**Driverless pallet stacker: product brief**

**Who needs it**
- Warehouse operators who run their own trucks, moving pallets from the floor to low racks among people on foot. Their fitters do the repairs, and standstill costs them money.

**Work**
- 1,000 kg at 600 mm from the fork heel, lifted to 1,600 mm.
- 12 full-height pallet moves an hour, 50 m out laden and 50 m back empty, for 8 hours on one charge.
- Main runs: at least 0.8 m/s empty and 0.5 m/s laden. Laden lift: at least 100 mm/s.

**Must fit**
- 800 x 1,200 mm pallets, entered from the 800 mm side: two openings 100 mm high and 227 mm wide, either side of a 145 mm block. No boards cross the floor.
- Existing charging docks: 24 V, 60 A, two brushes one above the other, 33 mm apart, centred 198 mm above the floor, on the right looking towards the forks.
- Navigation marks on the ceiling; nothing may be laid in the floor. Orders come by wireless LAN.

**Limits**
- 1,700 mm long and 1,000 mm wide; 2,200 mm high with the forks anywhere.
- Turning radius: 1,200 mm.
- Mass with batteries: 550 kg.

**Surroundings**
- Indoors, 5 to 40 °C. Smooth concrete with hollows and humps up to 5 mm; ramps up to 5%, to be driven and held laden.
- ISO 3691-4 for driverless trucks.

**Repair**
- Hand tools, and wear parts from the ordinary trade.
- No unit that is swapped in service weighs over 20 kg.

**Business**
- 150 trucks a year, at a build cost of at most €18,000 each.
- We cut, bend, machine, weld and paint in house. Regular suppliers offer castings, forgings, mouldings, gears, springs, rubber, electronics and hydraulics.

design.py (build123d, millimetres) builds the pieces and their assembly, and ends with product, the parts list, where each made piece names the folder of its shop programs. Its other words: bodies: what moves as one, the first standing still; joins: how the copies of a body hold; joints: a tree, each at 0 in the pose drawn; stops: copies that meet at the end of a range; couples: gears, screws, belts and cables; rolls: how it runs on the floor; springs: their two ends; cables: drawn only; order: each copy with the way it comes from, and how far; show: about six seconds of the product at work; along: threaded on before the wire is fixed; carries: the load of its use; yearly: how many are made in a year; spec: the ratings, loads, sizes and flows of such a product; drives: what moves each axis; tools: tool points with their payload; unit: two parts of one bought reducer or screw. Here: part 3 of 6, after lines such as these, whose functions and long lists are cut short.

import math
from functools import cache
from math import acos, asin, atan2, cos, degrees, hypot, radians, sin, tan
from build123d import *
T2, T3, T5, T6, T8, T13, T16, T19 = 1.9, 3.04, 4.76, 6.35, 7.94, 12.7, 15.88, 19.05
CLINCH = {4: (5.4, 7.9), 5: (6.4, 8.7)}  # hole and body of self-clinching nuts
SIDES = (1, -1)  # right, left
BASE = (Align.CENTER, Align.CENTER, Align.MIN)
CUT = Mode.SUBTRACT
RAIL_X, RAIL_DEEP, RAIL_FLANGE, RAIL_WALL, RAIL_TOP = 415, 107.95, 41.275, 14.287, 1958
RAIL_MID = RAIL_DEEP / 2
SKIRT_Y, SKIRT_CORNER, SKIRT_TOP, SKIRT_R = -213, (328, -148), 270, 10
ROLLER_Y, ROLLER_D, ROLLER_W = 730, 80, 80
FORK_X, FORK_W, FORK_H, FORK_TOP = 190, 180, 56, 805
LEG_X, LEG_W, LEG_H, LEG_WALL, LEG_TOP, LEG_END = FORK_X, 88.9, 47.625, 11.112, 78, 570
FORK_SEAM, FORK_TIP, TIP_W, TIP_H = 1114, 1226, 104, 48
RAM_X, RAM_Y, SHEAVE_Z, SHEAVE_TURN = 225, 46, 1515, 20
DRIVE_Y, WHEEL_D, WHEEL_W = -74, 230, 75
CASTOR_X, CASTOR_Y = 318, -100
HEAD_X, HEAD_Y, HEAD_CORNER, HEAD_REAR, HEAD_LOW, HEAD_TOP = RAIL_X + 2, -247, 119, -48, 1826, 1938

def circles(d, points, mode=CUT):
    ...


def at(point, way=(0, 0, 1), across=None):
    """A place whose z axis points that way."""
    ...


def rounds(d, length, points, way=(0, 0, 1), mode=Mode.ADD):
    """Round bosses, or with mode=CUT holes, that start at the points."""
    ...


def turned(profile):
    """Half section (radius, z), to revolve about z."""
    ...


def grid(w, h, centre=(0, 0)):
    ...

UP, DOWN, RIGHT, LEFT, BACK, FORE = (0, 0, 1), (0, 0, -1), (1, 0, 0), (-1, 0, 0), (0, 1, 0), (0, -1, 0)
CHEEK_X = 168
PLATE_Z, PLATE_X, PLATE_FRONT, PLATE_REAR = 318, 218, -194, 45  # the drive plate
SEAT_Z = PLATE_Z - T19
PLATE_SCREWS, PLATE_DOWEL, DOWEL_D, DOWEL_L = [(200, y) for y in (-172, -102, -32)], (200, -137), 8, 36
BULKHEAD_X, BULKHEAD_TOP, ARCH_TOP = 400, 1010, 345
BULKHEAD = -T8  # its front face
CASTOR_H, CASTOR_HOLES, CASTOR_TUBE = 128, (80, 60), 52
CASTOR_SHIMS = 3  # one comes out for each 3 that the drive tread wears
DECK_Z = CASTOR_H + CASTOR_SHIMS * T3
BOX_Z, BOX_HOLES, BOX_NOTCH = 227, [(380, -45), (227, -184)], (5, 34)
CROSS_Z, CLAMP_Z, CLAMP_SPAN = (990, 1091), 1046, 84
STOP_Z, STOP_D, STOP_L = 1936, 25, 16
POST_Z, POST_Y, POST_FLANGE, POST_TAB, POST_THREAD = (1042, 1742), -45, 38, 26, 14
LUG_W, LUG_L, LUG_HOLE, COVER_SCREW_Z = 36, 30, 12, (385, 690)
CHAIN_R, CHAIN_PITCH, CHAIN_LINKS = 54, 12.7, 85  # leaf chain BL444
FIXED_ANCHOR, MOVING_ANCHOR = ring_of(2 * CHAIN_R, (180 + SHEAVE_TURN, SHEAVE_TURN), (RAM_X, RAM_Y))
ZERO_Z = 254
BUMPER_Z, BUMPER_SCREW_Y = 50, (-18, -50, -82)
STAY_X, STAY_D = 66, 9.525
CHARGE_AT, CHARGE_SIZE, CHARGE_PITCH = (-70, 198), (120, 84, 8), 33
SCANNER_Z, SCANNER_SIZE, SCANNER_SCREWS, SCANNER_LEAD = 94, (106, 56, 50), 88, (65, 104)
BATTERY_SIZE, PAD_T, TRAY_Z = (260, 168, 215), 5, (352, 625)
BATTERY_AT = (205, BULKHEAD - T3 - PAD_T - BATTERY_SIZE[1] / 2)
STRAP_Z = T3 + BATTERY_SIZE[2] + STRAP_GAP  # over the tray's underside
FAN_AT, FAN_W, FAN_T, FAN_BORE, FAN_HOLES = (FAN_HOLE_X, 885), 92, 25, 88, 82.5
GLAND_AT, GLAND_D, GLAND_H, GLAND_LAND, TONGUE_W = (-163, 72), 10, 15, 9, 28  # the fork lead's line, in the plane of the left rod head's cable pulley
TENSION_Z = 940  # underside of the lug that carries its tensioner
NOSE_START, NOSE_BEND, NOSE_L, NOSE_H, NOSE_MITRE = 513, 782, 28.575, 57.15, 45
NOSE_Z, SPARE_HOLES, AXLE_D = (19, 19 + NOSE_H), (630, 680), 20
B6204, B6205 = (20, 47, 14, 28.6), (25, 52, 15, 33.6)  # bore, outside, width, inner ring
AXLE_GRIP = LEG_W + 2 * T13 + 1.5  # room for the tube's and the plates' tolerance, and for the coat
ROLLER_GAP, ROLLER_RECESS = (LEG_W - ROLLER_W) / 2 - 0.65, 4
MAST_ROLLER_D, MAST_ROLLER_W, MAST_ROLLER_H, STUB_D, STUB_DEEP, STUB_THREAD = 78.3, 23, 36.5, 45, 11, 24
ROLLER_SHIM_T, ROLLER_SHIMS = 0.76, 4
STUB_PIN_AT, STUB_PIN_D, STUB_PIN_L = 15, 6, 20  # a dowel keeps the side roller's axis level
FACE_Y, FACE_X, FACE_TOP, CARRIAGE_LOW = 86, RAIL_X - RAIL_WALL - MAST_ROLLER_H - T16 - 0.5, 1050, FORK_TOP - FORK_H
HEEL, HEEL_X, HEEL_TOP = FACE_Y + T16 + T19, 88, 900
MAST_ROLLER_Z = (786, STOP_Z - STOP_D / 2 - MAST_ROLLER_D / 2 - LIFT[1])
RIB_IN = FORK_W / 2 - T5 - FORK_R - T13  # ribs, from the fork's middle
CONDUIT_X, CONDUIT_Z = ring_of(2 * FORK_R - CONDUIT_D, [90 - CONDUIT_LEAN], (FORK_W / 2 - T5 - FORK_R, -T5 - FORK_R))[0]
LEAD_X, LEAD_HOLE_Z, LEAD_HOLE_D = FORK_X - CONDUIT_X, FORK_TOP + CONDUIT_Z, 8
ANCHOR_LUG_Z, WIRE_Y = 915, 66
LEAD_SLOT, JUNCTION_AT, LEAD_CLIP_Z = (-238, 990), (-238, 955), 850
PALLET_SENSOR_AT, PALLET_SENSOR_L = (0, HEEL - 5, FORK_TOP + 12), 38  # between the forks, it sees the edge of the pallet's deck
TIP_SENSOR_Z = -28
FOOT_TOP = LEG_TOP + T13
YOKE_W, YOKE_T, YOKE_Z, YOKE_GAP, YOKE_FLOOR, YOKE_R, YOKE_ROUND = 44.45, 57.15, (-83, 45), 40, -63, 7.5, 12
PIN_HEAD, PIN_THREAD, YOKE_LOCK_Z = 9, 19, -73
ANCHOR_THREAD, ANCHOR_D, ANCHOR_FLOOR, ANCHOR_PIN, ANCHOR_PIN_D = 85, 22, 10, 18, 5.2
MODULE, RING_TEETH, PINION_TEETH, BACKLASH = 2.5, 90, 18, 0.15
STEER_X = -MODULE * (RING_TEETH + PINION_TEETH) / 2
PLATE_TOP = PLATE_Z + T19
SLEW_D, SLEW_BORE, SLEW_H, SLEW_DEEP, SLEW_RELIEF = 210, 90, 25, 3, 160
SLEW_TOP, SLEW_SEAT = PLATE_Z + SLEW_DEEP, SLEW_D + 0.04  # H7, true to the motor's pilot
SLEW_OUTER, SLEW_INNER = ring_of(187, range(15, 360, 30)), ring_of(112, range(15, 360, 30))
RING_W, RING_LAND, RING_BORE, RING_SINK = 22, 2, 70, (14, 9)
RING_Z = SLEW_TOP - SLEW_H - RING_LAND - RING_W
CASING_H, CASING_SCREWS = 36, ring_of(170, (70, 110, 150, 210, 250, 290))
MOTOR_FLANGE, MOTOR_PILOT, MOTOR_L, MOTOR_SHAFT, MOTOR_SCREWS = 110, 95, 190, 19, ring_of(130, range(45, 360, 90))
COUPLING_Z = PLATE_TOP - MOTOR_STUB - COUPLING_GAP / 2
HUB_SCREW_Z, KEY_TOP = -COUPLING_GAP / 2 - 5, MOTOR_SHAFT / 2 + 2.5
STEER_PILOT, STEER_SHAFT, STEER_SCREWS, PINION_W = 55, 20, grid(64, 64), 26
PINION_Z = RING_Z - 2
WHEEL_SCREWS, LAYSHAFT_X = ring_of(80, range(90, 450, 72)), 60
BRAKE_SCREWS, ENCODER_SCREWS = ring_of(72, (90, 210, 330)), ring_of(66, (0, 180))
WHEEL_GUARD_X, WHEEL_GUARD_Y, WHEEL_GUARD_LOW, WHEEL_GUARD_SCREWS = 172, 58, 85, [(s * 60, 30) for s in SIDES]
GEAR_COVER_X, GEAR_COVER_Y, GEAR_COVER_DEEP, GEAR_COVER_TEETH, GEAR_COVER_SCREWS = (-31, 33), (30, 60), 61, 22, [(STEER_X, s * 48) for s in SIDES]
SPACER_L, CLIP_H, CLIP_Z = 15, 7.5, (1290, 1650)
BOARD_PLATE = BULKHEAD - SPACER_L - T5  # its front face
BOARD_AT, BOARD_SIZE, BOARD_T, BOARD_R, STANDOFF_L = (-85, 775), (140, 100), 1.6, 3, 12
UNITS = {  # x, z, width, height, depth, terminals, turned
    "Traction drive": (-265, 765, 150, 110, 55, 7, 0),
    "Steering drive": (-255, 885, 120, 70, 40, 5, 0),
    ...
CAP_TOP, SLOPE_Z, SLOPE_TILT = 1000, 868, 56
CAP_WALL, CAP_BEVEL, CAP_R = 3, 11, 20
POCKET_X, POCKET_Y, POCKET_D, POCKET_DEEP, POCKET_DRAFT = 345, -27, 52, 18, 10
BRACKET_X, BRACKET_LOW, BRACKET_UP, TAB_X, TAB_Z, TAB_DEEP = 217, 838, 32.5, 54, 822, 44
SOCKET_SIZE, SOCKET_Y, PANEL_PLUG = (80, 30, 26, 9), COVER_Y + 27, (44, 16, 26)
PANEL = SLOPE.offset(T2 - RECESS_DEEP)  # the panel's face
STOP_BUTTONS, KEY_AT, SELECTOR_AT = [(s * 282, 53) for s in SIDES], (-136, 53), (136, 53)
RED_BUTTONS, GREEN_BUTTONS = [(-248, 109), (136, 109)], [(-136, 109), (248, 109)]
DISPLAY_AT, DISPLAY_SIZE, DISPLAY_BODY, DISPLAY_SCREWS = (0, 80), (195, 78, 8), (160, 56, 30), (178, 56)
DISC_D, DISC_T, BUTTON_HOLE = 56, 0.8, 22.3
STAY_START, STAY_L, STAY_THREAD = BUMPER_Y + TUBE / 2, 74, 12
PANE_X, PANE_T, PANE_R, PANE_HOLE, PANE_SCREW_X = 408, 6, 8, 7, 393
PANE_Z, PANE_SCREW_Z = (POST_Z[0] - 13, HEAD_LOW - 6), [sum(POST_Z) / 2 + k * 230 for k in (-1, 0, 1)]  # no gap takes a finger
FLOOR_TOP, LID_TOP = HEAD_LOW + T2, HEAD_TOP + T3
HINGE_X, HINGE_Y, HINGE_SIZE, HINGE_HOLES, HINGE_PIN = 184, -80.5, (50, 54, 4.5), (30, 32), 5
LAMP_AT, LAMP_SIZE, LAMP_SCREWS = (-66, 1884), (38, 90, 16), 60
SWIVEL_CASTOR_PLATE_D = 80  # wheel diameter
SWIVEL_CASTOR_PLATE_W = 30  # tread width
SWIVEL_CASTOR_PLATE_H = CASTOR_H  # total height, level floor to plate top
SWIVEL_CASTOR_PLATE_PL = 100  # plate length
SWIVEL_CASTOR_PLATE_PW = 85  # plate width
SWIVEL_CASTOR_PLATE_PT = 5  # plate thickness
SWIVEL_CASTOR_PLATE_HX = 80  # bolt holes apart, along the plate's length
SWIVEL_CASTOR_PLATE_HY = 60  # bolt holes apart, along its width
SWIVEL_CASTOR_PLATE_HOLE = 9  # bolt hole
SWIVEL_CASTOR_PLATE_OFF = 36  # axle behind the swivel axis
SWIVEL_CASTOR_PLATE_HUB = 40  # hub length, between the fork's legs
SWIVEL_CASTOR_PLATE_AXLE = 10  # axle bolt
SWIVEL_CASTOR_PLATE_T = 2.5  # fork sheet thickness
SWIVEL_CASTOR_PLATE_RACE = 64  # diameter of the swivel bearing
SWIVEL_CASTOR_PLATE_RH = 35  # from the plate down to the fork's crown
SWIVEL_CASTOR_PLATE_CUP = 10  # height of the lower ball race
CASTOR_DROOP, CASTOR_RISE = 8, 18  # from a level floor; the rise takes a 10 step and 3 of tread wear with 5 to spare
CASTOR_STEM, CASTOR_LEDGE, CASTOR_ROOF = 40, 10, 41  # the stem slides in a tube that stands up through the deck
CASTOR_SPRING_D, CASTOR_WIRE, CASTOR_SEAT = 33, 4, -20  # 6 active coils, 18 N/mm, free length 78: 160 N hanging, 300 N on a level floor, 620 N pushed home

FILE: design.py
@cache
def make_swivel_castor_plate_plate():
    with BuildPart() as plate:
        with BuildSketch():
            RectangleRounded(SWIVEL_CASTOR_PLATE_PL, SWIVEL_CASTOR_PLATE_PW, 8)
            circles(SWIVEL_CASTOR_PLATE_HOLE, grid(SWIVEL_CASTOR_PLATE_HX, SWIVEL_CASTOR_PLATE_HY))
        extrude(amount=-SWIVEL_CASTOR_PLATE_PT)
        Cylinder(CASTOR_TUBE / 2, CASTOR_ROOF + 4, align=BASE)
        chamfer(plate.edges().group_by(Axis.Z)[-1], 1)
        rounds(CASTOR_STEM + 0.1, CASTOR_ROOF + SWIVEL_CASTOR_PLATE_PT, [(0, 0, CASTOR_ROOF)], DOWN, CUT)
        rounds(CASTOR_STEM + 4.1, CASTOR_ROOF - CASTOR_LEDGE, [(0, 0, CASTOR_ROOF)], DOWN, CUT)
    return plate.part


@cache
def make_castor_stem():
    """A cup for the spring, with a collar that stops on the tube's ledge, the upper ball race and the king pin."""
    r, bore, race, pin = CASTOR_STEM / 2, CASTOR_SPRING_D / 2 + 0.5, SWIVEL_CASTOR_PLATE_RACE / 2 - 2, SWIVEL_CASTOR_PLATE_AXLE / 2 + 1
    collar, shoulder, crown = CASTOR_LEDGE + CASTOR_DROOP, -SWIVEL_CASTOR_PLATE_PT - CASTOR_RISE, -SWIVEL_CASTOR_PLATE_PT - SWIVEL_CASTOR_PLATE_RH
    track, rivet = crown + SWIVEL_CASTOR_PLATE_CUP + 0.05, crown - SWIVEL_CASTOR_PLATE_T - 0.1
    with BuildPart() as stem:
        revolve(turned([(0, CASTOR_SEAT), (bore, CASTOR_SEAT), (bore, collar + 4), (r + 2, collar + 4), (r + 2, collar), (r, collar), (r, shoulder), (race, shoulder), (race, track),
                        (pin, track), (pin, rivet), (pin + 3, rivet), (pin, rivet - 3), (0, rivet - 3)]), Axis.Z)
    return stem.part


@cache
def make_swivel_castor_plate_fork():
    top, axle = -SWIVEL_CASTOR_PLATE_PT - SWIVEL_CASTOR_PLATE_RH, SWIVEL_CASTOR_PLATE_D / 2 - SWIVEL_CASTOR_PLATE_H
    with BuildPart() as fork:
        with BuildSketch(Plane.YZ):  # bent sheet: a crown and two legs
            with Locations((0, top - SWIVEL_CASTOR_PLATE_H)):
                RectangleRounded(SWIVEL_CASTOR_PLATE_HUB + 2 * SWIVEL_CASTOR_PLATE_T, 2 * SWIVEL_CASTOR_PLATE_H, 2.5 * SWIVEL_CASTOR_PLATE_T)
                RectangleRounded(SWIVEL_CASTOR_PLATE_HUB, 2 * SWIVEL_CASTOR_PLATE_H - 2 * SWIVEL_CASTOR_PLATE_T, 1.5 * SWIVEL_CASTOR_PLATE_T, mode=Mode.SUBTRACT)
        extrude(amount=2 * SWIVEL_CASTOR_PLATE_D, both=True)
        with BuildSketch(Plane.XZ):  # outline from the side
            with Locations((-SWIVEL_CASTOR_PLATE_OFF, axle)):
                Circle(1.3 * SWIVEL_CASTOR_PLATE_AXLE)
            with Locations((0, top - 5)):
                Rectangle(SWIVEL_CASTOR_PLATE_RACE, 10)
            make_hull()
        extrude(amount=SWIVEL_CASTOR_PLATE_D, both=True, mode=Mode.INTERSECT)
        with Locations((0, 0, top)):  # lower ball race
            Cone(SWIVEL_CASTOR_PLATE_RACE / 2, 0.46 * SWIVEL_CASTOR_PLATE_RACE, SWIVEL_CASTOR_PLATE_CUP, align=(Align.CENTER, Align.CENTER, Align.MIN))
        with Locations((0, 0, top)):
            Cylinder(SWIVEL_CASTOR_PLATE_AXLE / 2 + 1.1, 3 * SWIVEL_CASTOR_PLATE_RH, mode=Mode.SUBTRACT)
        with Locations(Location((-SWIVEL_CASTOR_PLATE_OFF, 0, axle), (90, 0, 0))):
            Cylinder(SWIVEL_CASTOR_PLATE_AXLE / 2, SWIVEL_CASTOR_PLATE_HUB + 2 * SWIVEL_CASTOR_PLATE_T + 1.6 * SWIVEL_CASTOR_PLATE_AXLE)
        for side in (-1, 1):  # bolt head and nut
            with BuildSketch(Plane((-SWIVEL_CASTOR_PLATE_OFF, side * (SWIVEL_CASTOR_PLATE_HUB / 2 + SWIVEL_CASTOR_PLATE_T), axle), (1, 0, 0), (0, side, 0))):
                RegularPolygon(0.8 * SWIVEL_CASTOR_PLATE_AXLE, 6, major_radius=False)
            extrude(amount=0.65 * SWIVEL_CASTOR_PLATE_AXLE)
    return fork.part


@cache
def make_swivel_castor_plate_wheel():
    with BuildPart() as wheel:
        with Locations(Location((-SWIVEL_CASTOR_PLATE_OFF, 0, SWIVEL_CASTOR_PLATE_D / 2 - SWIVEL_CASTOR_PLATE_H), (90, 0, 0))):
            Cylinder(SWIVEL_CASTOR_PLATE_D / 2, SWIVEL_CASTOR_PLATE_W)
        fillet(wheel.edges().filter_by(GeomType.CIRCLE), 0.16 * SWIVEL_CASTOR_PLATE_W)
        for side in (-1, 1):
            with Locations(Location((-SWIVEL_CASTOR_PLATE_OFF, side * SWIVEL_CASTOR_PLATE_W / 2, SWIVEL_CASTOR_PLATE_D / 2 - SWIVEL_CASTOR_PLATE_H), (90, 0, 0))):
                Cylinder(0.38 * SWIVEL_CASTOR_PLATE_D, 0.06 * SWIVEL_CASTOR_PLATE_W, mode=Mode.SUBTRACT)  # the rim lies in from the tread
                Cylinder(0.33 * SWIVEL_CASTOR_PLATE_D, 0.6 * SWIVEL_CASTOR_PLATE_W, mode=Mode.SUBTRACT)
        with Locations(Location((-SWIVEL_CASTOR_PLATE_OFF, 0, SWIVEL_CASTOR_PLATE_D / 2 - SWIVEL_CASTOR_PLATE_H), (90, 0, 0))):
            Cylinder(0.9 * SWIVEL_CASTOR_PLATE_AXLE + 2, SWIVEL_CASTOR_PLATE_HUB - 0.4)
            Cylinder(SWIVEL_CASTOR_PLATE_AXLE / 2 + 0.1, 2 * SWIVEL_CASTOR_PLATE_HUB, mode=Mode.SUBTRACT)
    return wheel.part


CROSSED_ROLLER_BEARING_BOLTED_D = 90  # bore
CROSSED_ROLLER_BEARING_BOLTED_OD = 210  # outer diameter
CROSSED_ROLLER_BEARING_BOLTED_B = 25  # width
CROSSED_ROLLER_BEARING_BOLTED_PITCH = 147.5  # rollers' circle
CROSSED_ROLLER_BEARING_BOLTED_ROLLER = 10.0  # roller diameter, about
CROSSED_ROLLER_BEARING_BOLTED_N = 12  # holes in each ring
CROSSED_ROLLER_BEARING_BOLTED_PCI = 112  # inner ring's holes' circle
CROSSED_ROLLER_BEARING_BOLTED_TH = 8  # inner ring's thread, right through
CROSSED_ROLLER_BEARING_BOLTED_PCO = 187  # outer ring's holes' circle
CROSSED_ROLLER_BEARING_BOLTED_HOLE = 9  # outer ring's screw hole
CROSSED_ROLLER_BEARING_BOLTED_HEAD = 14  # counterbore diameter
CROSSED_ROLLER_BEARING_BOLTED_SINK = 8.6  # counterbore depth


@cache
def make_crossed_roller_bearing_bolted_outer_ring():
    p, h, c = CROSSED_ROLLER_BEARING_BOLTED_PITCH / 2, CROSSED_ROLLER_BEARING_BOLTED_ROLLER * 0.707, CROSSED_ROLLER_BEARING_BOLTED_B / 2
    with BuildPart() as ring:
        with BuildSketch(Plane.XZ):
            with BuildLine():  # the V is the rollers' track
                Polyline((p + 0.25, 0), (CROSSED_ROLLER_BEARING_BOLTED_OD / 2, 0), (CROSSED_ROLLER_BEARING_BOLTED_OD / 2, CROSSED_ROLLER_BEARING_BOLTED_B), (p + 0.25, CROSSED_ROLLER_BEARING_BOLTED_B), (p + 0.25, c + h), (p + 0.25 + h, c), (p + 0.25, c - h), close=True)
            make_face()
        revolve(axis=Axis.Z)
        chamfer(ring.edges().filter_by(GeomType.CIRCLE).group_by(SortBy.RADIUS)[-1], CROSSED_ROLLER_BEARING_BOLTED_B * 0.05)
        with Locations((0, 0, CROSSED_ROLLER_BEARING_BOLTED_B)):
            with PolarLocations(CROSSED_ROLLER_BEARING_BOLTED_PCO / 2, CROSSED_ROLLER_BEARING_BOLTED_N):
                CounterBoreHole(CROSSED_ROLLER_BEARING_BOLTED_HOLE / 2, CROSSED_ROLLER_BEARING_BOLTED_HEAD / 2, CROSSED_ROLLER_BEARING_BOLTED_SINK)
    return ring.part


@cache
def make_crossed_roller_bearing_bolted_inner_ring():
    p, h, c = CROSSED_ROLLER_BEARING_BOLTED_PITCH / 2, CROSSED_ROLLER_BEARING_BOLTED_ROLLER * 0.707, CROSSED_ROLLER_BEARING_BOLTED_B / 2
    with BuildPart() as ring:
        with BuildSketch(Plane.XZ):
            with BuildLine():  # the row of crossed rollers is drawn as one ridge on this ring
                Polyline((CROSSED_ROLLER_BEARING_BOLTED_D / 2, 0), (p - 0.25, 0), (p - 0.25, c - h), (p, c - h), (p + h, c), (p, c + h), (p - 0.25, c + h), (p - 0.25, CROSSED_ROLLER_BEARING_BOLTED_B), (CROSSED_ROLLER_BEARING_BOLTED_D / 2, CROSSED_ROLLER_BEARING_BOLTED_B), close=True)
            make_face()
        revolve(axis=Axis.Z)
        chamfer(ring.edges().filter_by(GeomType.CIRCLE).group_by(SortBy.RADIUS)[0], CROSSED_ROLLER_BEARING_BOLTED_B * 0.05)
        with PolarLocations(CROSSED_ROLLER_BEARING_BOLTED_PCI / 2, CROSSED_ROLLER_BEARING_BOLTED_N):
            Cylinder(CROSSED_ROLLER_BEARING_BOLTED_TH / 2, 2 * CROSSED_ROLLER_BEARING_BOLTED_B, mode=Mode.SUBTRACT)  # tapped through
    return ring.part


SPRING_BRAKE_OD = 87  # coil body's diameter
SPRING_BRAKE_L = 42.3  # length from the mounting face
SPRING_BRAKE_PCD = 72  # circle of the three mounting screws
SPRING_BRAKE_HOLE = 4.3  # hole for a mounting screw
SPRING_BRAKE_SLEEVE = 8  # diameter of the spacer sleeves round the screws
SPRING_BRAKE_FLANGE = 6  # thickness of the steel flange on z = 0; 0 if the disc rubs on the machine's own face
SPRING_BRAKE_DISC = 6  # friction disc's thickness
SPRING_BRAKE_PLATE = 5  # armature plate's thickness
SPRING_BRAKE_GAP = 0.2  # air gap when braked
SPRING_BRAKE_BORE = 14  # hub's bore, H7
SPRING_BRAKE_KEY = 5  # keyway's width
SPRING_BRAKE_KH = 2.3  # keyway's depth in the hub

SPRING_BRAKE_HUB = 24  # hub's outer diameter
SPRING_BRAKE_HL = 18  # hub's length
SPRING_BRAKE_WIRE = 1.6  # lead's outer diameter


def spring_brake_helper(d, low, high):
    """Upright round bars where the three screws pass."""
    with BuildPart() as bars:
        with Locations(*[(SPRING_BRAKE_PCD / 2 * math.cos(math.radians(a)), SPRING_BRAKE_PCD / 2 * math.sin(math.radians(a)), (low + high) / 2) for a in (90, 210, 330)]):
            Cylinder(d / 2, high - low)
    return bars.part


@cache
def make_spring_brake_body():
    low = SPRING_BRAKE_FLANGE + SPRING_BRAKE_DISC + SPRING_BRAKE_PLATE + SPRING_BRAKE_GAP
    with BuildPart() as body:
        with Locations((0, 0, (low + SPRING_BRAKE_L) / 2)):
            Cylinder(SPRING_BRAKE_OD / 2, SPRING_BRAKE_L - low)
        chamfer(body.edges().group_by(Axis.Z)[-1], 0.01 * SPRING_BRAKE_OD)
        with Locations((0, 0, SPRING_BRAKE_L)):
            Cylinder(SPRING_BRAKE_PCD * 0.36, 1.6, mode=Mode.SUBTRACT)  # shallow recess on the back
        add(spring_brake_helper(SPRING_BRAKE_SLEEVE, 0, low + 1))
        if SPRING_BRAKE_FLANGE:
            with Locations((0, 0, SPRING_BRAKE_FLANGE / 2)):
                Cylinder(SPRING_BRAKE_OD / 2, SPRING_BRAKE_FLANGE)
        with Locations((0, 0, SPRING_BRAKE_L / 2)):
            Cylinder(SPRING_BRAKE_HUB / 2 + 0.5, SPRING_BRAKE_L, mode=Mode.SUBTRACT)
        add(spring_brake_helper(SPRING_BRAKE_HOLE, 0, SPRING_BRAKE_L), mode=Mode.SUBTRACT)
        rounds(3, 8, [(*p, SPRING_BRAKE_L) for p in ENCODER_SCREWS], DOWN, CUT)
        with Locations((0, -SPRING_BRAKE_OD / 2, low + 0.3 * (SPRING_BRAKE_L - low))):
            Box(2 * SPRING_BRAKE_WIRE + 1, 6, SPRING_BRAKE_WIRE + 1, mode=Mode.SUBTRACT)  # where the leads come out
    return body.part


@cache
def make_spring_brake_plate():
    low = SPRING_BRAKE_FLANGE + SPRING_BRAKE_DISC
    with BuildPart() as plate:
        with Locations((0, 0, low + SPRING_BRAKE_PLATE / 2)):
            Cylinder(SPRING_BRAKE_OD / 2 - 0.5, SPRING_BRAKE_PLATE)
            Cylinder(SPRING_BRAKE_HUB / 2 + 0.5, SPRING_BRAKE_PLATE, mode=Mode.SUBTRACT)
        add(spring_brake_helper(SPRING_BRAKE_SLEEVE + 0.4, low, low + SPRING_BRAKE_PLATE), mode=Mode.SUBTRACT)  # it slides on the sleeves
    return plate.part


@cache
def make_spring_brake_rotor():
    with BuildPart() as rotor:
        with Locations((0, 0, SPRING_BRAKE_FLANGE + SPRING_BRAKE_DISC / 2)):
            Cylinder((SPRING_BRAKE_PCD - SPRING_BRAKE_SLEEVE) / 2 - 1, SPRING_BRAKE_DISC - 2 * SPRING_BRAKE_GAP)  # drawn released
        with Locations((0, 0, SPRING_BRAKE_FLANGE + SPRING_BRAKE_HL / 2)):
            Cylinder(SPRING_BRAKE_HUB / 2, SPRING_BRAKE_HL)
            Cylinder(SPRING_BRAKE_BORE / 2, SPRING_BRAKE_HL, mode=Mode.SUBTRACT)
            Box(SPRING_BRAKE_KEY, SPRING_BRAKE_BORE / 2 + SPRING_BRAKE_KH, SPRING_BRAKE_HL, align=(Align.CENTER, Align.MIN, Align.CENTER), mode=Mode.SUBTRACT)
    return rotor.part


EMERGENCY_STOP_D = 22  # threaded body in the hole
EMERGENCY_STOP_COLLAR = 29.5  # collar diameter
EMERGENCY_STOP_COLLAR_H = 11  # collar height
EMERGENCY_STOP_HEAD = 40  # mushroom head diameter
EMERGENCY_STOP_HEAD_H = 19  # head height
EMERGENCY_STOP_RISE = 39  # head's top above the panel, without a key
EMERGENCY_STOP_TRAVEL = 5  # travel to the latch
EMERGENCY_STOP_PANEL = 2  # panel thickness that it is drawn for
EMERGENCY_STOP_MAX_PANEL = 5  # thickest panel
EMERGENCY_STOP_NUT = 29  # fixing ring diameter
EMERGENCY_STOP_NUT_H = 6  # fixing ring height
EMERGENCY_STOP_DEEP = 47  # depth behind the panel's front, without solder tabs
EMERGENCY_STOP_BLOCK_W = 10  # width of one contact block
EMERGENCY_STOP_BLOCK_L = 38  # length of the contact blocks
EMERGENCY_STOP_BLOCKS = 2  # contact blocks side by side
EMERGENCY_STOP_SCREW = 5.5  # head of a terminal screw, turned from behind (0: solder tabs)


@cache
def make_emergency_stop_body():
    with BuildPart() as body:
        Cylinder(EMERGENCY_STOP_COLLAR / 2, EMERGENCY_STOP_COLLAR_H, align=(Align.CENTER, Align.CENTER, Align.MIN))
        fillet(body.edges().group_by(Axis.Z)[-1], 1.2)
        Cylinder(EMERGENCY_STOP_D / 2, EMERGENCY_STOP_MAX_PANEL + EMERGENCY_STOP_NUT_H + 2, rotation=(180, 0, 0), align=(Align.CENTER, Align.CENTER, Align.MIN))
        with Locations((0, 0, EMERGENCY_STOP_COLLAR_H)):
            Cylinder(0.41 * EMERGENCY_STOP_D + 0.15, 2 * EMERGENCY_STOP_TRAVEL + 2, mode=Mode.SUBTRACT)  # the head's stem slides here
    return body.part


@cache
def make_emergency_stop_head():
    with BuildPart() as head:
        with Locations((0, 0, EMERGENCY_STOP_RISE - EMERGENCY_STOP_HEAD_H / 2)):
            Cylinder(EMERGENCY_STOP_HEAD / 2, EMERGENCY_STOP_HEAD_H)
        fillet(head.edges().group_by(Axis.Z)[-1], 0.5 * EMERGENCY_STOP_HEAD_H)
        fillet(head.edges().group_by(Axis.Z)[0], 1.5)
        with Locations((0, 0, EMERGENCY_STOP_COLLAR_H - 0.8)):
            Cylinder(0.41 * EMERGENCY_STOP_D, EMERGENCY_STOP_RISE - EMERGENCY_STOP_COLLAR_H - 2, align=(Align.CENTER, Align.CENTER, Align.MIN))
        with BuildSketch(Plane.XY.offset(EMERGENCY_STOP_RISE)):  # arrows that show the way to turn
            for a in (0, 120, 240):
                SlotArc(CenterArc((0, 0), 0.19 * EMERGENCY_STOP_HEAD, a, 60), 0.035 * EMERGENCY_STOP_HEAD)
                with Locations(Location((0.19 * EMERGENCY_STOP_HEAD * math.cos(math.radians(a)), 0.19 * EMERGENCY_STOP_HEAD * math.sin(math.radians(a)), 0), (0, 0, a + 30))):
                    RegularPolygon(0.07 * EMERGENCY_STOP_HEAD, 3)
        extrude(amount=-0.7, mode=Mode.SUBTRACT)
    return head.part


@cache
def make_emergency_stop_nut():
    with BuildPart() as nut:
        with Locations((0, 0, -EMERGENCY_STOP_PANEL - EMERGENCY_STOP_NUT_H / 2)):
            Cylinder(EMERGENCY_STOP_NUT / 2, EMERGENCY_STOP_NUT_H)
            with PolarLocations(EMERGENCY_STOP_NUT / 2, 12):
                Cylinder(0.05 * EMERGENCY_STOP_NUT, EMERGENCY_STOP_NUT_H, mode=Mode.SUBTRACT)
            Cylinder(EMERGENCY_STOP_D / 2, EMERGENCY_STOP_NUT_H, mode=Mode.SUBTRACT)
    return nut.part


@cache
def make_emergency_stop_contacts():
    top = -EMERGENCY_STOP_MAX_PANEL - EMERGENCY_STOP_NUT_H - 2
    with BuildPart() as contacts:
        with Locations((0, 0, top - 3)):
            Box(EMERGENCY_STOP_COLLAR, EMERGENCY_STOP_COLLAR, 6)  # coupling on the body's end
        fillet(contacts.edges().filter_by(Axis.Z), 2)
        with Locations((0, 0, (top - 6 - EMERGENCY_STOP_DEEP) / 2)):
            with GridLocations(EMERGENCY_STOP_BLOCK_W, 0, EMERGENCY_STOP_BLOCKS, 1):
                Box(EMERGENCY_STOP_BLOCK_W - 0.3, EMERGENCY_STOP_BLOCK_L, EMERGENCY_STOP_DEEP + top - 6)
        with GridLocations(EMERGENCY_STOP_BLOCK_W, EMERGENCY_STOP_BLOCK_L, EMERGENCY_STOP_BLOCKS, 2):
            with Locations((0, 0, 8 - EMERGENCY_STOP_DEEP)):
                Box(4.5, 12, 4.5, mode=Mode.SUBTRACT)  # the wire goes in at the block's end
        with GridLocations(EMERGENCY_STOP_BLOCK_W, EMERGENCY_STOP_BLOCK_L - 10, EMERGENCY_STOP_BLOCKS, 2):
            with Locations((0, 0, -EMERGENCY_STOP_DEEP)):
                Cylinder(EMERGENCY_STOP_SCREW / 2 + 0.5, 6, mode=Mode.SUBTRACT)
            with Locations((0, 0, 2.2 - EMERGENCY_STOP_DEEP)):
                Cylinder(EMERGENCY_STOP_SCREW / 2, 2.4)  # terminal screw, sunk
            with Locations((0, 0, 1 - EMERGENCY_STOP_DEEP)):
                Box(EMERGENCY_STOP_SCREW, 1, 1.6, mode=Mode.SUBTRACT)
    return contacts.part


INDUSTRIAL_PUSH_BUTTON_BEZEL = 29.5  # bezel diameter
INDUSTRIAL_PUSH_BUTTON_BEZEL_H = 11  # bezel height
INDUSTRIAL_PUSH_BUTTON_THREAD = 22  # barrel thread, major diameter
INDUSTRIAL_PUSH_BUTTON_BUTTON = 22.5  # button diameter
INDUSTRIAL_PUSH_BUTTON_RAISE = 0  # button's top above the bezel
INDUSTRIAL_PUSH_BUTTON_TRAVEL = 4  # button travel
INDUSTRIAL_PUSH_BUTTON_PANEL = T2  # panel thickness for which the nut is drawn
INDUSTRIAL_PUSH_BUTTON_BLOCKS = [-10, 0]  # x of each contact block's middle
INDUSTRIAL_PUSH_BUTTON_BLOCK_L = 40  # contact block length, along y
INDUSTRIAL_PUSH_BUTTON_DEPTH = 52  # depth behind the panel's front


@cache
def make_industrial_push_button_barrel():
    with BuildPart() as barrel:
        with Locations((0, 0, INDUSTRIAL_PUSH_BUTTON_BEZEL_H / 2)):
            Cylinder(INDUSTRIAL_PUSH_BUTTON_BEZEL / 2, INDUSTRIAL_PUSH_BUTTON_BEZEL_H)
        chamfer(barrel.edges().sort_by(Axis.Z)[-1], 2.2)
        with Locations((0, 0, -9)):
            Cylinder(INDUSTRIAL_PUSH_BUTTON_THREAD / 2, 18)
        with Locations((0, 0, 1)):
            Cylinder(INDUSTRIAL_PUSH_BUTTON_BUTTON / 2 + 0.15, 20, align=(Align.CENTER, Align.CENTER, Align.MIN), mode=Mode.SUBTRACT)
        with Locations((0, INDUSTRIAL_PUSH_BUTTON_THREAD / 2, -0.8)):
            Box(3, 2.4, 1.6)  # key for the notch in the panel
    return barrel.part


@cache
def make_industrial_push_button_button():
    with BuildPart() as button:
        with Locations((0, 0, 1.2 + INDUSTRIAL_PUSH_BUTTON_TRAVEL)):
            Cylinder(INDUSTRIAL_PUSH_BUTTON_BUTTON / 2, INDUSTRIAL_PUSH_BUTTON_BEZEL_H + INDUSTRIAL_PUSH_BUTTON_RAISE - 1.2 - INDUSTRIAL_PUSH_BUTTON_TRAVEL, align=(Align.CENTER, Align.CENTER, Align.MIN))
        fillet(button.edges().sort_by(Axis.Z)[-1], 0.8)
    return button.part


@cache
def make_industrial_push_button_nut():
    with BuildPart() as nut:
        with BuildSketch(Plane.XY.offset(-INDUSTRIAL_PUSH_BUTTON_PANEL)):
            Circle(14)
            with PolarLocations(14, 12):
                Circle(1, mode=Mode.SUBTRACT)  # grips for the ring spanner
            Circle(INDUSTRIAL_PUSH_BUTTON_THREAD / 2 + 0.05, mode=Mode.SUBTRACT)
        extrude(amount=-5)
    return nut.part


@cache
def make_industrial_push_button_blocks():
    with BuildPart() as blocks:
        with BuildSketch(Plane.XY.offset(-14)):
            RectangleRounded(30, INDUSTRIAL_PUSH_BUTTON_BLOCK_L, 2)  # collar that clips on the barrel
        extrude(amount=-10)
        with Locations((0, 0, -14)):
            Cylinder(INDUSTRIAL_PUSH_BUTTON_THREAD / 2 + 0.05, 8, mode=Mode.SUBTRACT)
        with Locations(*[(x, 0, -12 - INDUSTRIAL_PUSH_BUTTON_DEPTH / 2) for x in INDUSTRIAL_PUSH_BUTTON_BLOCKS]):
            Box(9.6, INDUSTRIAL_PUSH_BUTTON_BLOCK_L - 2, INDUSTRIAL_PUSH_BUTTON_DEPTH - 24)
        with Locations(*[(x, s * (INDUSTRIAL_PUSH_BUTTON_BLOCK_L / 2 - 6), -INDUSTRIAL_PUSH_BUTTON_DEPTH) for x in INDUSTRIAL_PUSH_BUTTON_BLOCKS for s in (-1, 1)]):
            Cylinder(3.3, 8, mode=Mode.SUBTRACT)  # terminal screws
        with Locations(*[(x, s * (INDUSTRIAL_PUSH_BUTTON_BLOCK_L / 2 - 6), -INDUSTRIAL_PUSH_BUTTON_DEPTH + 3) for x in INDUSTRIAL_PUSH_BUTTON_BLOCKS for s in (-1, 1)]):
            Cylinder(2.8, 2.4)
            Box(6, 0.8, 1.2, align=(Align.CENTER, Align.CENTER, Align.MAX), mode=Mode.SUBTRACT)
    return blocks.part


KEY_SELECTOR_SWITCH_BEZEL = 30  # bezel diameter
KEY_SELECTOR_SWITCH_RIM = 9  # bezel height above the panel
KEY_SELECTOR_SWITCH_FACE = 19  # diameter of the turning part in the bezel
KEY_SELECTOR_SWITCH_TALL = 42  # highest point above the panel
KEY_SELECTOR_SWITCH_DRAWN = 45
KEY_SELECTOR_SWITCH_PANEL = T2  # panel thickness that the nut is drawn for
KEY_SELECTOR_SWITCH_BLOCKS = 1  # contact blocks, side by side
KEY_SELECTOR_SWITCH_DEPTH = 45  # depth behind the panel's front, without wires


@cache
def make_key_selector_switch_head():
    with BuildPart() as head:
        with Locations((0, 0, KEY_SELECTOR_SWITCH_RIM / 2)):
            Cylinder(KEY_SELECTOR_SWITCH_BEZEL / 2, KEY_SELECTOR_SWITCH_RIM)
        chamfer(head.edges().group_by(Axis.Z)[-1], 1.5)
        with Locations((0, 0, -8)):
            Cylinder(11, 16)  # M22 barrel through the panel
        with Locations((0, 11.5, -0.4 * KEY_SELECTOR_SWITCH_PANEL)):
            Box(3, 2.4, 0.8 * KEY_SELECTOR_SWITCH_PANEL)  # lug that sits in the hole's notch
        with Locations((0, 0, KEY_SELECTOR_SWITCH_RIM / 2 + 1)):
            Cylinder(KEY_SELECTOR_SWITCH_FACE / 2 + 0.15, KEY_SELECTOR_SWITCH_RIM - 2, mode=Mode.SUBTRACT)  # pocket for the turning part
        with Locations((0, 0, -9)):
            Cylinder(8, 14, mode=Mode.SUBTRACT)
    return head.part


@cache
def make_key_selector_switch_nut():
    with BuildPart() as nut:
        with Locations((0, 0, -KEY_SELECTOR_SWITCH_PANEL - 2.5)):
            Cylinder(14.3, 5)
            Cylinder(11, 5, mode=Mode.SUBTRACT)
            with PolarLocations(14.6, 12):
                Cylinder(1.2, 5, mode=Mode.SUBTRACT)  # grips for the ring spanner
    return nut.part


@cache
def make_key_selector_switch_lock():
    with BuildPart() as lock:
        with Locations((0, 0, KEY_SELECTOR_SWITCH_RIM / 2 + 1.75)):
            Cylinder(KEY_SELECTOR_SWITCH_FACE / 2, KEY_SELECTOR_SWITCH_RIM - 0.5)
        chamfer(lock.edges().group_by(Axis.Z)[-1], 0.6)
        with Locations((0, 0, (KEY_SELECTOR_SWITCH_RIM + KEY_SELECTOR_SWITCH_TALL) / 2 - 6)):
            Box(2, 8, KEY_SELECTOR_SWITCH_TALL - KEY_SELECTOR_SWITCH_RIM - 12)  # the key's blade
        with BuildSketch(Plane.YZ):
            with Locations((0, KEY_SELECTOR_SWITCH_TALL - 10)):
                RectangleRounded(24, 20, 7)
            with Locations((0, KEY_SELECTOR_SWITCH_TALL - 5)):
                Circle(2.5, mode=Mode.SUBTRACT)  # for a key ring
        extrude(amount=1, both=True)
    return lock.part


@cache
def make_key_selector_switch_contacts():
    deep = KEY_SELECTOR_SWITCH_DEPTH - 20
    with BuildPart() as block:
        with Locations((0, 0, -16)):
            Box(30, 34, 8)  # carrier, clamped on the barrel
        with Locations((0, 0, -14)):
            Cylinder(11.05, 4, mode=Mode.SUBTRACT)
        with Locations((0, 0, -20 - deep / 2)):
            with GridLocations(20, 1, KEY_SELECTOR_SWITCH_BLOCKS, 1):
                Box(9.8, 40, deep)
        with Locations((0, 0, -KEY_SELECTOR_SWITCH_DEPTH)):
            with GridLocations(20, 30, KEY_SELECTOR_SWITCH_BLOCKS, 2):
                Cylinder(3.3, 8, mode=Mode.SUBTRACT)
        with Locations((0, 0, -KEY_SELECTOR_SWITCH_DEPTH + 3)):
            with GridLocations(20, 30, KEY_SELECTOR_SWITCH_BLOCKS, 2):
                Cylinder(2.9, 2)  # terminal screws
                with Locations((0, 0, -1)):
                    Box(5, 0.8, 1.2, mode=Mode.SUBTRACT)
        with Locations((0, 0, -KEY_SELECTOR_SWITCH_DEPTH + 8)):
            with GridLocations(20, 40, KEY_SELECTOR_SWITCH_BLOCKS, 2):
                Box(5, 8, 4, mode=Mode.SUBTRACT)  # wire entries
    return block.part


INTERNAL_CIRCLIP_T = 2  # ring thickness
INTERNAL_CIRCLIP_LUG = 6.7  # height of the lugs, across the ring
INTERNAL_CIRCLIP_B = 4.7  # ring's width opposite the gap
INTERNAL_CIRCLIP_HOLE = 2.5  # plier holes
INTERNAL_CIRCLIP_GROOVE = 55  # groove diameter
INTERNAL_CIRCLIP_GAP = 7.6  # gap between the lugs, fitted


@cache
def make_internal_circlip_ring():
    outer = INTERNAL_CIRCLIP_GROOVE / 2  # it presses on the groove's floor
    reach, across = outer - INTERNAL_CIRCLIP_LUG + INTERNAL_CIRCLIP_HOLE, INTERNAL_CIRCLIP_GAP / 2 + INTERNAL_CIRCLIP_HOLE  # a plier hole from the middle of the ring, and of the gap
    turn = math.asin(across / reach)
    with BuildPart() as ring:
        with BuildSketch() as flat:
            Circle(outer + INTERNAL_CIRCLIP_B)
            with Locations((0, -0.2 * INTERNAL_CIRCLIP_B)):
                Circle(outer - 0.8 * INTERNAL_CIRCLIP_B, mode=Mode.SUBTRACT)  # off centre: the ring thins towards its lugs
            with Locations(Location((0, 0, 0), (0, 0, math.degrees(turn)))):
                with Locations((-INTERNAL_CIRCLIP_GAP / 4, -outer)):
                    Rectangle(2 * INTERNAL_CIRCLIP_HOLE + INTERNAL_CIRCLIP_GAP / 2, 2 * INTERNAL_CIRCLIP_LUG)
            mirror(about=Plane.YZ)
            Circle(outer, mode=Mode.INTERSECT)
            Rectangle(INTERNAL_CIRCLIP_GAP, 2 * outer, align=(Align.CENTER, Align.MAX), mode=Mode.SUBTRACT)
            fillet(flat.vertices(), 0.2 * INTERNAL_CIRCLIP_B)
            with Locations(*[(side * across, -reach * math.cos(turn)) for side in (-1, 1)]):
                Circle(INTERNAL_CIRCLIP_HOLE / 2, mode=Mode.SUBTRACT)  # for the pliers
        extrude(amount=INTERNAL_CIRCLIP_T)
    return ring.part


EXTERNAL_CIRCLIP_T = 1.2  # ring thickness
EXTERNAL_CIRCLIP_LUG = 4.4  # height of the lugs, across the ring
EXTERNAL_CIRCLIP_B = 3  # ring's width opposite the gap
EXTERNAL_CIRCLIP_HOLE = 2  # plier holes
EXTERNAL_CIRCLIP_WIDE = 4  # width of a lug, along the ring
EXTERNAL_CIRCLIP_GROOVE = 23.9  # groove diameter
EXTERNAL_CIRCLIP_GAP = 4.2  # gap between the lugs, fitted


@cache
def make_external_circlip_ring():
    inner = EXTERNAL_CIRCLIP_GROOVE / 2  # it sits on the groove's floor
    across = EXTERNAL_CIRCLIP_GAP / 2 + EXTERNAL_CIRCLIP_WIDE / 2  # from the middle to a plier hole
    with BuildPart() as ring:
        with BuildSketch() as flat:
            with Locations((0, 0.2 * EXTERNAL_CIRCLIP_B)):
                Circle(inner + 0.8 * EXTERNAL_CIRCLIP_B)  # off centre: the ring thins towards its lugs
            with Locations((-across, -0.6 * inner), (across, -0.6 * inner)):
                Rectangle(EXTERNAL_CIRCLIP_WIDE, inner + EXTERNAL_CIRCLIP_LUG, align=(Align.CENTER, Align.MAX))
            Circle(inner + EXTERNAL_CIRCLIP_LUG, mode=Mode.INTERSECT)
            Circle(inner, mode=Mode.SUBTRACT)
            Rectangle(EXTERNAL_CIRCLIP_GAP, inner + 2 * EXTERNAL_CIRCLIP_LUG, align=(Align.CENTER, Align.MAX), mode=Mode.SUBTRACT)
            fillet(flat.vertices(), 0.15 * EXTERNAL_CIRCLIP_B)
            down = math.sqrt((inner + EXTERNAL_CIRCLIP_LUG - EXTERNAL_CIRCLIP_HOLE) ** 2 - across**2)
            with Locations((-across, -down), (across, -down)):
                Circle(EXTERNAL_CIRCLIP_HOLE / 2, mode=Mode.SUBTRACT)  # for the pliers
        extrude(amount=EXTERNAL_CIRCLIP_T)
    return ring.part


AXLE_CLIP_T = 1.2  # ring thickness
AXLE_CLIP_LUG = 4  # height of the lugs, across the ring
AXLE_CLIP_B = 2.6  # ring's width opposite the gap
AXLE_CLIP_HOLE = 2  # plier holes
AXLE_CLIP_WIDE = 4  # width of a lug, along the ring
AXLE_CLIP_GROOVE = 19  # groove diameter
AXLE_CLIP_GAP = 3.6  # gap between the lugs, fitted


@cache
def make_axle_clip_ring():
    inner = AXLE_CLIP_GROOVE / 2  # it sits on the groove's floor
    across = AXLE_CLIP_GAP / 2 + AXLE_CLIP_WIDE / 2  # from the middle to a plier hole
    with BuildPart() as ring:
        with BuildSketch() as flat:
            with Locations((0, 0.2 * AXLE_CLIP_B)):
                Circle(inner + 0.8 * AXLE_CLIP_B)  # off centre: the ring thins towards its lugs
            with Locations((-across, -0.6 * inner), (across, -0.6 * inner)):
                Rectangle(AXLE_CLIP_WIDE, inner + AXLE_CLIP_LUG, align=(Align.CENTER, Align.MAX))
            Circle(inner + AXLE_CLIP_LUG, mode=Mode.INTERSECT)
            Circle(inner, mode=Mode.SUBTRACT)
            Rectangle(AXLE_CLIP_GAP, inner + 2 * AXLE_CLIP_LUG, align=(Align.CENTER, Align.MAX), mode=Mode.SUBTRACT)
            fillet(flat.vertices(), 0.15 * AXLE_CLIP_B)
            down = math.sqrt((inner + AXLE_CLIP_LUG - AXLE_CLIP_HOLE) ** 2 - across**2)
            with Locations((-across, -down), (across, -down)):
                Circle(AXLE_CLIP_HOLE / 2, mode=Mode.SUBTRACT)  # for the pliers
        extrude(amount=AXLE_CLIP_T)
    return ring.part


GROMMET_HOLE, GROMMET_BORE, GROMMET_FLANGE, GROMMET_LIP, GROMMET_T = 14, 10, 18, 16, 2


@cache
def make_grommet(wall):
    """Its flange lies on z = 0; the smaller lip is pushed through the wall."""
    with BuildPart() as grommet:
        rounds(GROMMET_FLANGE, GROMMET_T, [(0, 0, 0)])
        rounds(GROMMET_LIP, GROMMET_T, [(0, 0, -wall)], DOWN)
        fillet(grommet.edges(), 0.4 * GROMMET_T)
        rounds(GROMMET_HOLE, wall, [(0, 0, 0)], DOWN)
        rounds(GROMMET_BORE, wall + 2 * GROMMET_T, [(0, 0, GROMMET_T)], DOWN, CUT)
    return grommet.part


# ---------------------------------------------------------------- standard parts
HEADS = {  # head diameter or width across flats, height, key
    "ISO4762": {3: (5.5, 3, 2.5), 4: (7, 4, 3), 5: (8.5, 5, 4), 6: (10, 6, 5), 8: (13, 8, 6), 10: (16, 10, 8), 12: (18, 12, 10)},
    "ISO7380": {3: (5.7, 1.65, 2), 4: (7.6, 2.2, 2.5), 5: (9.5, 2.75, 3), 6: (10.5, 3.3, 4), 8: (14, 4.4, 5)},
    "ISO10642": {5: (11.2, 3.1, 3)},
    "ISO4026": {5: (5, 0, 2.5), 6: (6, 0, 3)},
    "ISO4017": {10: (16, 6.4, 0), 12: (18, 7.5, 0)},
}


@cache
def make_screw(kind, d, length):
    wide, high, key = HEADS[kind][d]
    with BuildPart() as screw:
        rounds(d, length, [(0, 0, 0)], DOWN)
        if kind == "ISO4017":
            with BuildSketch():
                RegularPolygon(wide / 2, 6, major_radius=False)
            extrude(amount=high)
        elif kind == "ISO10642":
            revolve(turned([(0, -high), (d / 2, -high), (wide / 2, 0), (0, 0)]), Axis.Z)
        elif high:
            Cylinder(wide / 2, high, align=BASE)
            fillet(screw.edges().group_by(Axis.Z)[-1], high * (0.8 if kind == "ISO7380" else 0.1))
        if key:
            with BuildSketch(Plane.XY.offset(0 if kind == "ISO10642" else high)):
                RegularPolygon(key / 2, 6, major_radius=False)
            extrude(amount=-0.55 * (high or d), mode=CUT)
    return screw.part


@cache
def make_nut(d, flats, high, flange=0):
    with BuildPart() as nut:
        with BuildSketch():
            RegularPolygon(flats / 2, 6, major_radius=False)
        extrude(amount=high)
        if flange:
            Cylinder(flange / 2, 0.8, align=BASE)
        Cylinder(d / 2, high, align=BASE, mode=CUT)
    return nut.part


@cache
def make_sleeve(bore, d, length):
    """Washers, spacers, standoffs and the rings of ball bearings."""
    with BuildPart() as sleeve:
        Cylinder(d / 2, length, align=BASE)
        Cylinder(bore / 2, length, align=BASE, mode=CUT)
    return sleeve.part


@cache
def make_plate_spacer():
    with BuildPart() as spacer:
        with BuildSketch():
            RegularPolygon(5, 6, major_radius=False)
        extrude(amount=SPACER_L)
        rounds(6, 10, [(0, 0, 0)], DOWN)
        rounds(6, 12, [(0, 0, SPACER_L)], DOWN, CUT)
    return spacer.part


@cache
def make_pin(d, length):
    with BuildPart() as pin:
        Cylinder(d / 2, length, align=BASE)
    return pin.part


@cache
def make_clinch_nut(d):
    hole, body = CLINCH[d]
    with BuildPart() as nut:
        revolve(turned([(d / 2, -0.9), (hole / 2, -0.9), (hole / 2, 0), (body / 2, 0), (body / 2, 2), (d / 2, 2)]), Axis.Z)
    return nut.part


@cache
def make_shoulder_screw(d, length, thread, thread_l, head, head_h):  # ISO 7379
    with BuildPart() as screw:
        revolve(turned([(0, -thread_l), (thread / 2, -thread_l), (thread / 2, 0), (d / 2, 0), (d / 2, length), (head / 2, length), (head / 2, length + head_h), (0, length + head_h)]), Axis.Z)
        with BuildSketch(Plane.XY.offset(length + head_h)):
            RegularPolygon(d / 4, 6, major_radius=False)
        extrude(amount=-0.55 * head_h, mode=CUT)
    return screw.part


# ---------------------------------------------------------------- where the copies stand
HERE = [Location()]
STEER = Pos(0, DRIVE_Y, 0)
WHEEL = STEER * at((0, 0, WHEEL_D / 2), RIGHT, BACK)
MOTOR = STEER * Pos(0, 0, PLATE_TOP)
BRAKE = MOTOR * Pos(0, 0, MOTOR_L)
COUPLING = STEER * Pos(0, 0, COUPLING_Z) * Rot(0, 0, -90)
COUPLING_HUBS = [COUPLING, COUPLING * Rot(0, 180, 0)]
STEER_MOTOR = STEER * Pos(STEER_X, 0, PLATE_TOP)
PINION_TURN = Rot(0, 0, 180 / PINION_TEETH)  # a gap faces the ring gear's tooth
PINION = STEER * Pos(STEER_X, 0, PINION_Z) * PINION_TURN
SLEW = STEER * Pos(0, 0, SLEW_TOP) * Rot(180, 0, 15)
CASTORS = [Pos(s * CASTOR_X, CASTOR_Y, CASTOR_H) for s in SIDES]
TRAIL = Rot(0, 0, 270)
ROLLERS = [at((s * LEG_X, ROLLER_Y, ROLLER_D / 2), (s, 0, 0), UP) for s in SIDES]
FORKS = [Pos(s * FORK_X, 0, FORK_TOP) for s in SIDES]
MAST_ROLLERS = [at((s * (FACE_X + T16), RAIL_MID, z), (s, 0, 0), UP) for s in SIDES for z in MAST_ROLLER_Z]
RAMS = [Pos(s * RAM_X, RAM_Y, 0) for s in SIDES]
YOKES = [Pos(s * RAM_X, RAM_Y, SHEAVE_Z) * Rot(0, 0, s * SHEAVE_TURN) for s in SIDES]
SHEAVES = [y * at((0, 0, 0), FORE, RIGHT) for y in YOKES]
PULLEY = YOKES[1] * at((0, YOKE_T / 2 + PIN_HEAD, 0), BACK, RIGHT)
TENSIONER = Pos(*GLAND_AT, TENSION_Z)
THIN_NUT, FIXED_PIN_Z = 6, 1119
MOVING_PIN_Z = 2 * SHEAVE_Z + math.pi * CHAIN_R - CHAIN_LINKS * CHAIN_PITCH - FIXED_PIN_Z  # a new chain leaves 42 of take-up on the carriage's anchor
ANCHOR_SEATS, ANCHORS = ([Pos(s * x, y, z) * Rot(0, 0, s * SHEAVE_TURN) for (x, y), z in zip((FIXED_ANCHOR, MOVING_ANCHOR), heights) for s in SIDES]
                         for heights in ((CROSS_Z[1], ANCHOR_LUG_Z + T16), (FIXED_PIN_Z - ANCHOR_PIN, MOVING_PIN_Z - ANCHOR_PIN)))
CHAIN_PINS = [p * at((0, -ANCHOR_D / 2, ANCHOR_PIN), FORE, RIGHT) for p in ANCHORS]
TRAYS = [Pos(*BATTERY_AT, z) for z in TRAY_Z]
STRAPS = [t * Pos(0, 0, STRAP_Z) for t in TRAYS]
PANEL_AT = Location(PANEL)
STOPS = [PANEL_AT * Pos(x, up, DISC_T) for x, up in STOP_BUTTONS]
BUTTONS = [PANEL_AT * Pos(x, up) for x, up in RED_BUTTONS + GREEN_BUTTONS]
SWITCHES = [PANEL_AT * Pos(*p) for p in (KEY_AT, SELECTOR_AT)]
DISPLAY = PANEL_AT * Pos(*DISPLAY_AT)
PANEL_SOCKET = Pos(0, SOCKET_Y, TAB_Z + T3)
SCANNER = at((0, SKIRT_Y, SCANNER_Z), FORE, RIGHT)
CHARGER = at((RAIL_X, *CHARGE_AT), RIGHT, BACK)
STAYS = [at((s * STAY_X, STAY_START, BUMPER_Z), BACK) for s in SIDES]
BOARD = at((BOARD_AT[0], BOARD_PLATE + T5 - STANDOFF_L, BOARD_AT[1]), FORE, RIGHT)
FAN = at((FAN_AT[0], 0, FAN_AT[1]), BACK, RIGHT)
HINGES = [Pos(s * HINGE_X, HINGE_Y, LID_TOP) for s in SIDES]
LAMPS = [at((s * HEAD_X, *LAMP_AT), (s, 0, 0), (0, s, 0)) for s in SIDES]
PANE_SCREWS = [at((s * PANE_SCREW_X, POST_Y, z), FORE) for s in SIDES for z in PANE_SCREW_Z]
FLIP = Rot(180, 0, 0)


def on_bulkhead(points, off):
    return [at((x, BULKHEAD - off, z), FORE, RIGHT) for x, z in points]


def on_unit_plate(name):
    x, z, *_, turn = UNITS[name]
    return [at((x, BOARD_PLATE, z), FORE, RIGHT) * Rot(0, 0, turn)]


def over(place, points, z=0):
    return [place * Pos(x, y, z) for x, y in points]


def under(place, points, z=0):
    return [place * Pos(x, y, z) * FLIP for x, y in points]


PLACES = {
    # chassis and mast
    "Bulkhead": HERE,
    "Mast rail right": HERE,
    "Mast rail left": HERE,
    "Cheek": [Pos(CHEEK_X, 0, 0), Pos(-CHEEK_X - T13, 0, 0)],
    "Leg": [Pos(s * LEG_X, 0, LEG_TOP - LEG_H / 2) for s in SIDES],
    "Skirt": HERE,
    "Skirt rim": HERE,
    "Box top": [Pos(0, 0, BOX_Z), Pos(0, 0, BOX_Z + T13) * Rot(0, 180, 0)],
    "Deck": [Pos(0, 0, DECK_Z), Pos(0, 0, DECK_Z + T13) * Rot(0, 180, 0)],
    "Seat bar": [Pos((PLATE_X + CHEEK_X) / 2, 0, SEAT_Z), Pos(-(PLATE_X + CHEEK_X) / 2, 0, PLATE_Z) * Rot(0, 180, 0)],
    "Cylinder foot": [Pos(RAM_X, RAM_Y, LEG_TOP), Pos(-RAM_X, RAM_Y, FOOT_TOP) * Rot(0, 180, 0)],
    "Cross member": HERE,
    "Anchor shelf": HERE,
    "Tension lug": [TENSIONER],
    "Top tie": HERE,
    "Cover lug": [at((s * (BULKHEAD_X - T6), BULKHEAD, z), (s, 0, 0), (0, 0, -s)) for s in SIDES for z in COVER_SCREW_Z] + [Pos(s * POCKET_X, BULKHEAD, CAP_TOP - POCKET_DEEP - CAP_WALL - T6) for s in SIDES],
    "Roller cheek": [Pos(s * LEG_X - inner * (LEG_W + T13), 0, 0) for s in SIDES for inner in (0, 1)],
    "Leg nose": [Pos(s * LEG_X, NOSE_BEND + NOSE_L / 2, sum(NOSE_Z) / 2) for s in SIDES],
    "End stop": [at((s * (RAIL_X - RAIL_WALL), RAIL_MID, STOP_Z), (-s, 0, 0)) for s in SIDES],
    # load rollers and castors
    "Load roller core": ROLLERS,
    "Load roller tyre": ROLLERS,
    "Roller bearing outer": [r * Pos(0, 0, z) for r in ROLLERS for z in (ROLLER_RECESS - ROLLER_W / 2, ROLLER_W / 2 - ROLLER_RECESS - B6204[2])],
    "Roller bearing inner": [r * Pos(0, 0, z) for r in ROLLERS for z in (ROLLER_RECESS - ROLLER_W / 2, ROLLER_W / 2 - ROLLER_RECESS - B6204[2])],
    "Roller spacer": [r * turn * Pos(0, 0, ROLLER_W / 2 - ROLLER_RECESS) for r in ROLLERS for turn in (Location(), FLIP)],
    "Roller axle": [r * Pos(0, 0, LEG_W / 2 + T13) * FLIP for r in ROLLERS],
    "Roller circlip": [r * Pos(0, 0, LEG_W / 2 + T13 - AXLE_GRIP - 0.05) * FLIP for r in ROLLERS],
    "Castor plate": CASTORS,
    "Castor stem": CASTORS,
    "Castor spring": [c * Pos(0, 0, CASTOR_SEAT) for c in CASTORS],
    "Castor fork": [c * TRAIL for c in CASTORS],
    "Castor wheel": [c * TRAIL for c in CASTORS],

    "Castor shim": [c * Pos(0, 0, k * T3) for c in CASTORS for k in range(CASTOR_SHIMS)],
    "Castor screw": [p for c in CASTORS for p in under(c, grid(*CASTOR_HOLES), -SWIVEL_CASTOR_PLATE_PT)],
    # drive unit
    "Drive plate": [STEER * Pos(0, 0, PLATE_Z)],
    "Wheel guard": HERE,
    "Wheel guard screw": over(Location(), WHEEL_GUARD_SCREWS, PLATE_TOP + T2),
    "Gear cover": [STEER * Pos(STEER_X, 0, PLATE_Z)],
    "Gear cover screw": under(STEER, GEAR_COVER_SCREWS, PLATE_Z - T2),
    "Drive plate screw": [Pos(s * x, y, PLATE_TOP) for s in SIDES for x, y in PLATE_SCREWS],
    "Plate dowel": [Pos(s * PLATE_DOWEL[0], PLATE_DOWEL[1], PLATE_TOP - DOWEL_L) for s in SIDES],
    "Slewing outer ring": [SLEW],
    "Slewing inner ring": [SLEW],
    "Outer ring screw": under(STEER, SLEW_OUTER, SLEW_TOP - SLEW_H + CROSSED_ROLLER_BEARING_BOLTED_SINK),
    "Ring gear": [STEER * Pos(0, 0, RING_Z)],
    "Ring gear screw": under(STEER, SLEW_INNER, RING_Z + RING_SINK[1]),
    "Gearbox housing": [STEER],
    "Gearbox input": [STEER],
    "Gearbox layshaft": [STEER],
    "Gearbox output": [WHEEL],
    "Gearbox screw": under(STEER, CASING_SCREWS, RING_Z - CASING_H + 11),
    "Drive wheel hub": [WHEEL],
    "Drive wheel tyre": [WHEEL],
    "Wheel bolt": under(WHEEL, WHEEL_SCREWS, -12),
    "Traction stator": [MOTOR],
    "Traction rotor": [MOTOR],
    "Coupling hub": COUPLING_HUBS,
    "Hub set screw": [hub * at((-KEY_TOP - 8, 0, HUB_SCREW_Z), LEFT) for hub in COUPLING_HUBS],
    "Coupling spider": [COUPLING],
    "Motor screw": over(MOTOR, MOTOR_SCREWS, 12),
    "Brake body": [BRAKE],
    "Brake plate": [BRAKE],
    "Brake disc": [BRAKE],
    "Traction encoder": [BRAKE * Pos(0, 0, SPRING_BRAKE_L)],
    "Brake screw": over(BRAKE, BRAKE_SCREWS, SPRING_BRAKE_L),
    "Encoder plate screw": over(BRAKE, ENCODER_SCREWS, SPRING_BRAKE_L + 1.5),
    "Steering motor": [STEER_MOTOR],
    "Steering shaft": [STEER_MOTOR * PINION_TURN],
    "Pinion": [PINION],
    "Pinion washer": [PINION * FLIP],
    "Pinion screw": under(PINION, [(0, 0)], -2),
    "Steering screw": over(STEER_MOTOR, STEER_SCREWS, 10),
    "Zero switch": [at((121, DRIVE_Y, ZERO_Z), LEFT)],
    "Zero switch nut": [at((CHEEK_X + T13, DRIVE_Y, ZERO_Z), RIGHT)],
    # carriage
    "Carriage plate": HERE,
    "Side plate right": HERE,
    "Side plate left": HERE,
    "Heel plate": [Pos(0, HEEL, 0), Pos(0, HEEL - T19, 0) * Rot(0, 0, 180)],
    "Anchor lug": [Pos(0, 0, ANCHOR_LUG_Z), Pos(0, 0, ANCHOR_LUG_Z + T16) * Rot(0, 180, 0)],
    "Fork": FORKS,
    "Fork rib": [f * Pos(s * (RIB_IN + T13 / 2), 0, 0) for f in FORKS for s in SIDES],
    "Lead conduit": [f * Pos(-s * CONDUIT_X, 0, CONDUIT_Z) for f, s in zip(FORKS, SIDES)],
    "Tip plate": FORKS,
    "Tip band": FORKS,
    "Stub dowel": [r * Pos(STUB_PIN_AT, 0, -T16) for r in MAST_ROLLERS],
    "Roller shim": [r * Pos(0, 0, k * ROLLER_SHIM_T - STUB_DEEP) for k in range(ROLLER_SHIMS) for r in MAST_ROLLERS],
    "Mast roller stub": MAST_ROLLERS,
    "Mast roller ring": MAST_ROLLERS,
    "Mast roller screw": [r * Pos(0, 0, -T16) * FLIP for r in MAST_ROLLERS],
    "Tip sensor": [f * at((0, FORK_TIP, TIP_SENSOR_Z), BACK) for f in FORKS],
    "Tip sensor nut": [f * at((0, FORK_TIP - T5, TIP_SENSOR_Z), FORE, RIGHT) for f in FORKS],
    "Pallet sensor": [at(PALLET_SENSOR_AT, BACK)],
    "Pallet sensor nut": [at((0, FACE_Y + T16, PALLET_SENSOR_AT[2]), BACK, RIGHT)],
    "Junction box": [at((JUNCTION_AT[0], FACE_Y + T16, JUNCTION_AT[1]), BACK, RIGHT)],
    "Junction screw": [at((JUNCTION_AT[0] + s * 31, FACE_Y + T16 + 3, JUNCTION_AT[1]), BACK) for s in SIDES],
    "Lead clip": [at((s * LEAD_X, FACE_Y, LEAD_CLIP_Z), FORE, RIGHT) for s in SIDES],
    # lift
    "Cylinder barrel": RAMS,
    "Cylinder rod": RAMS,
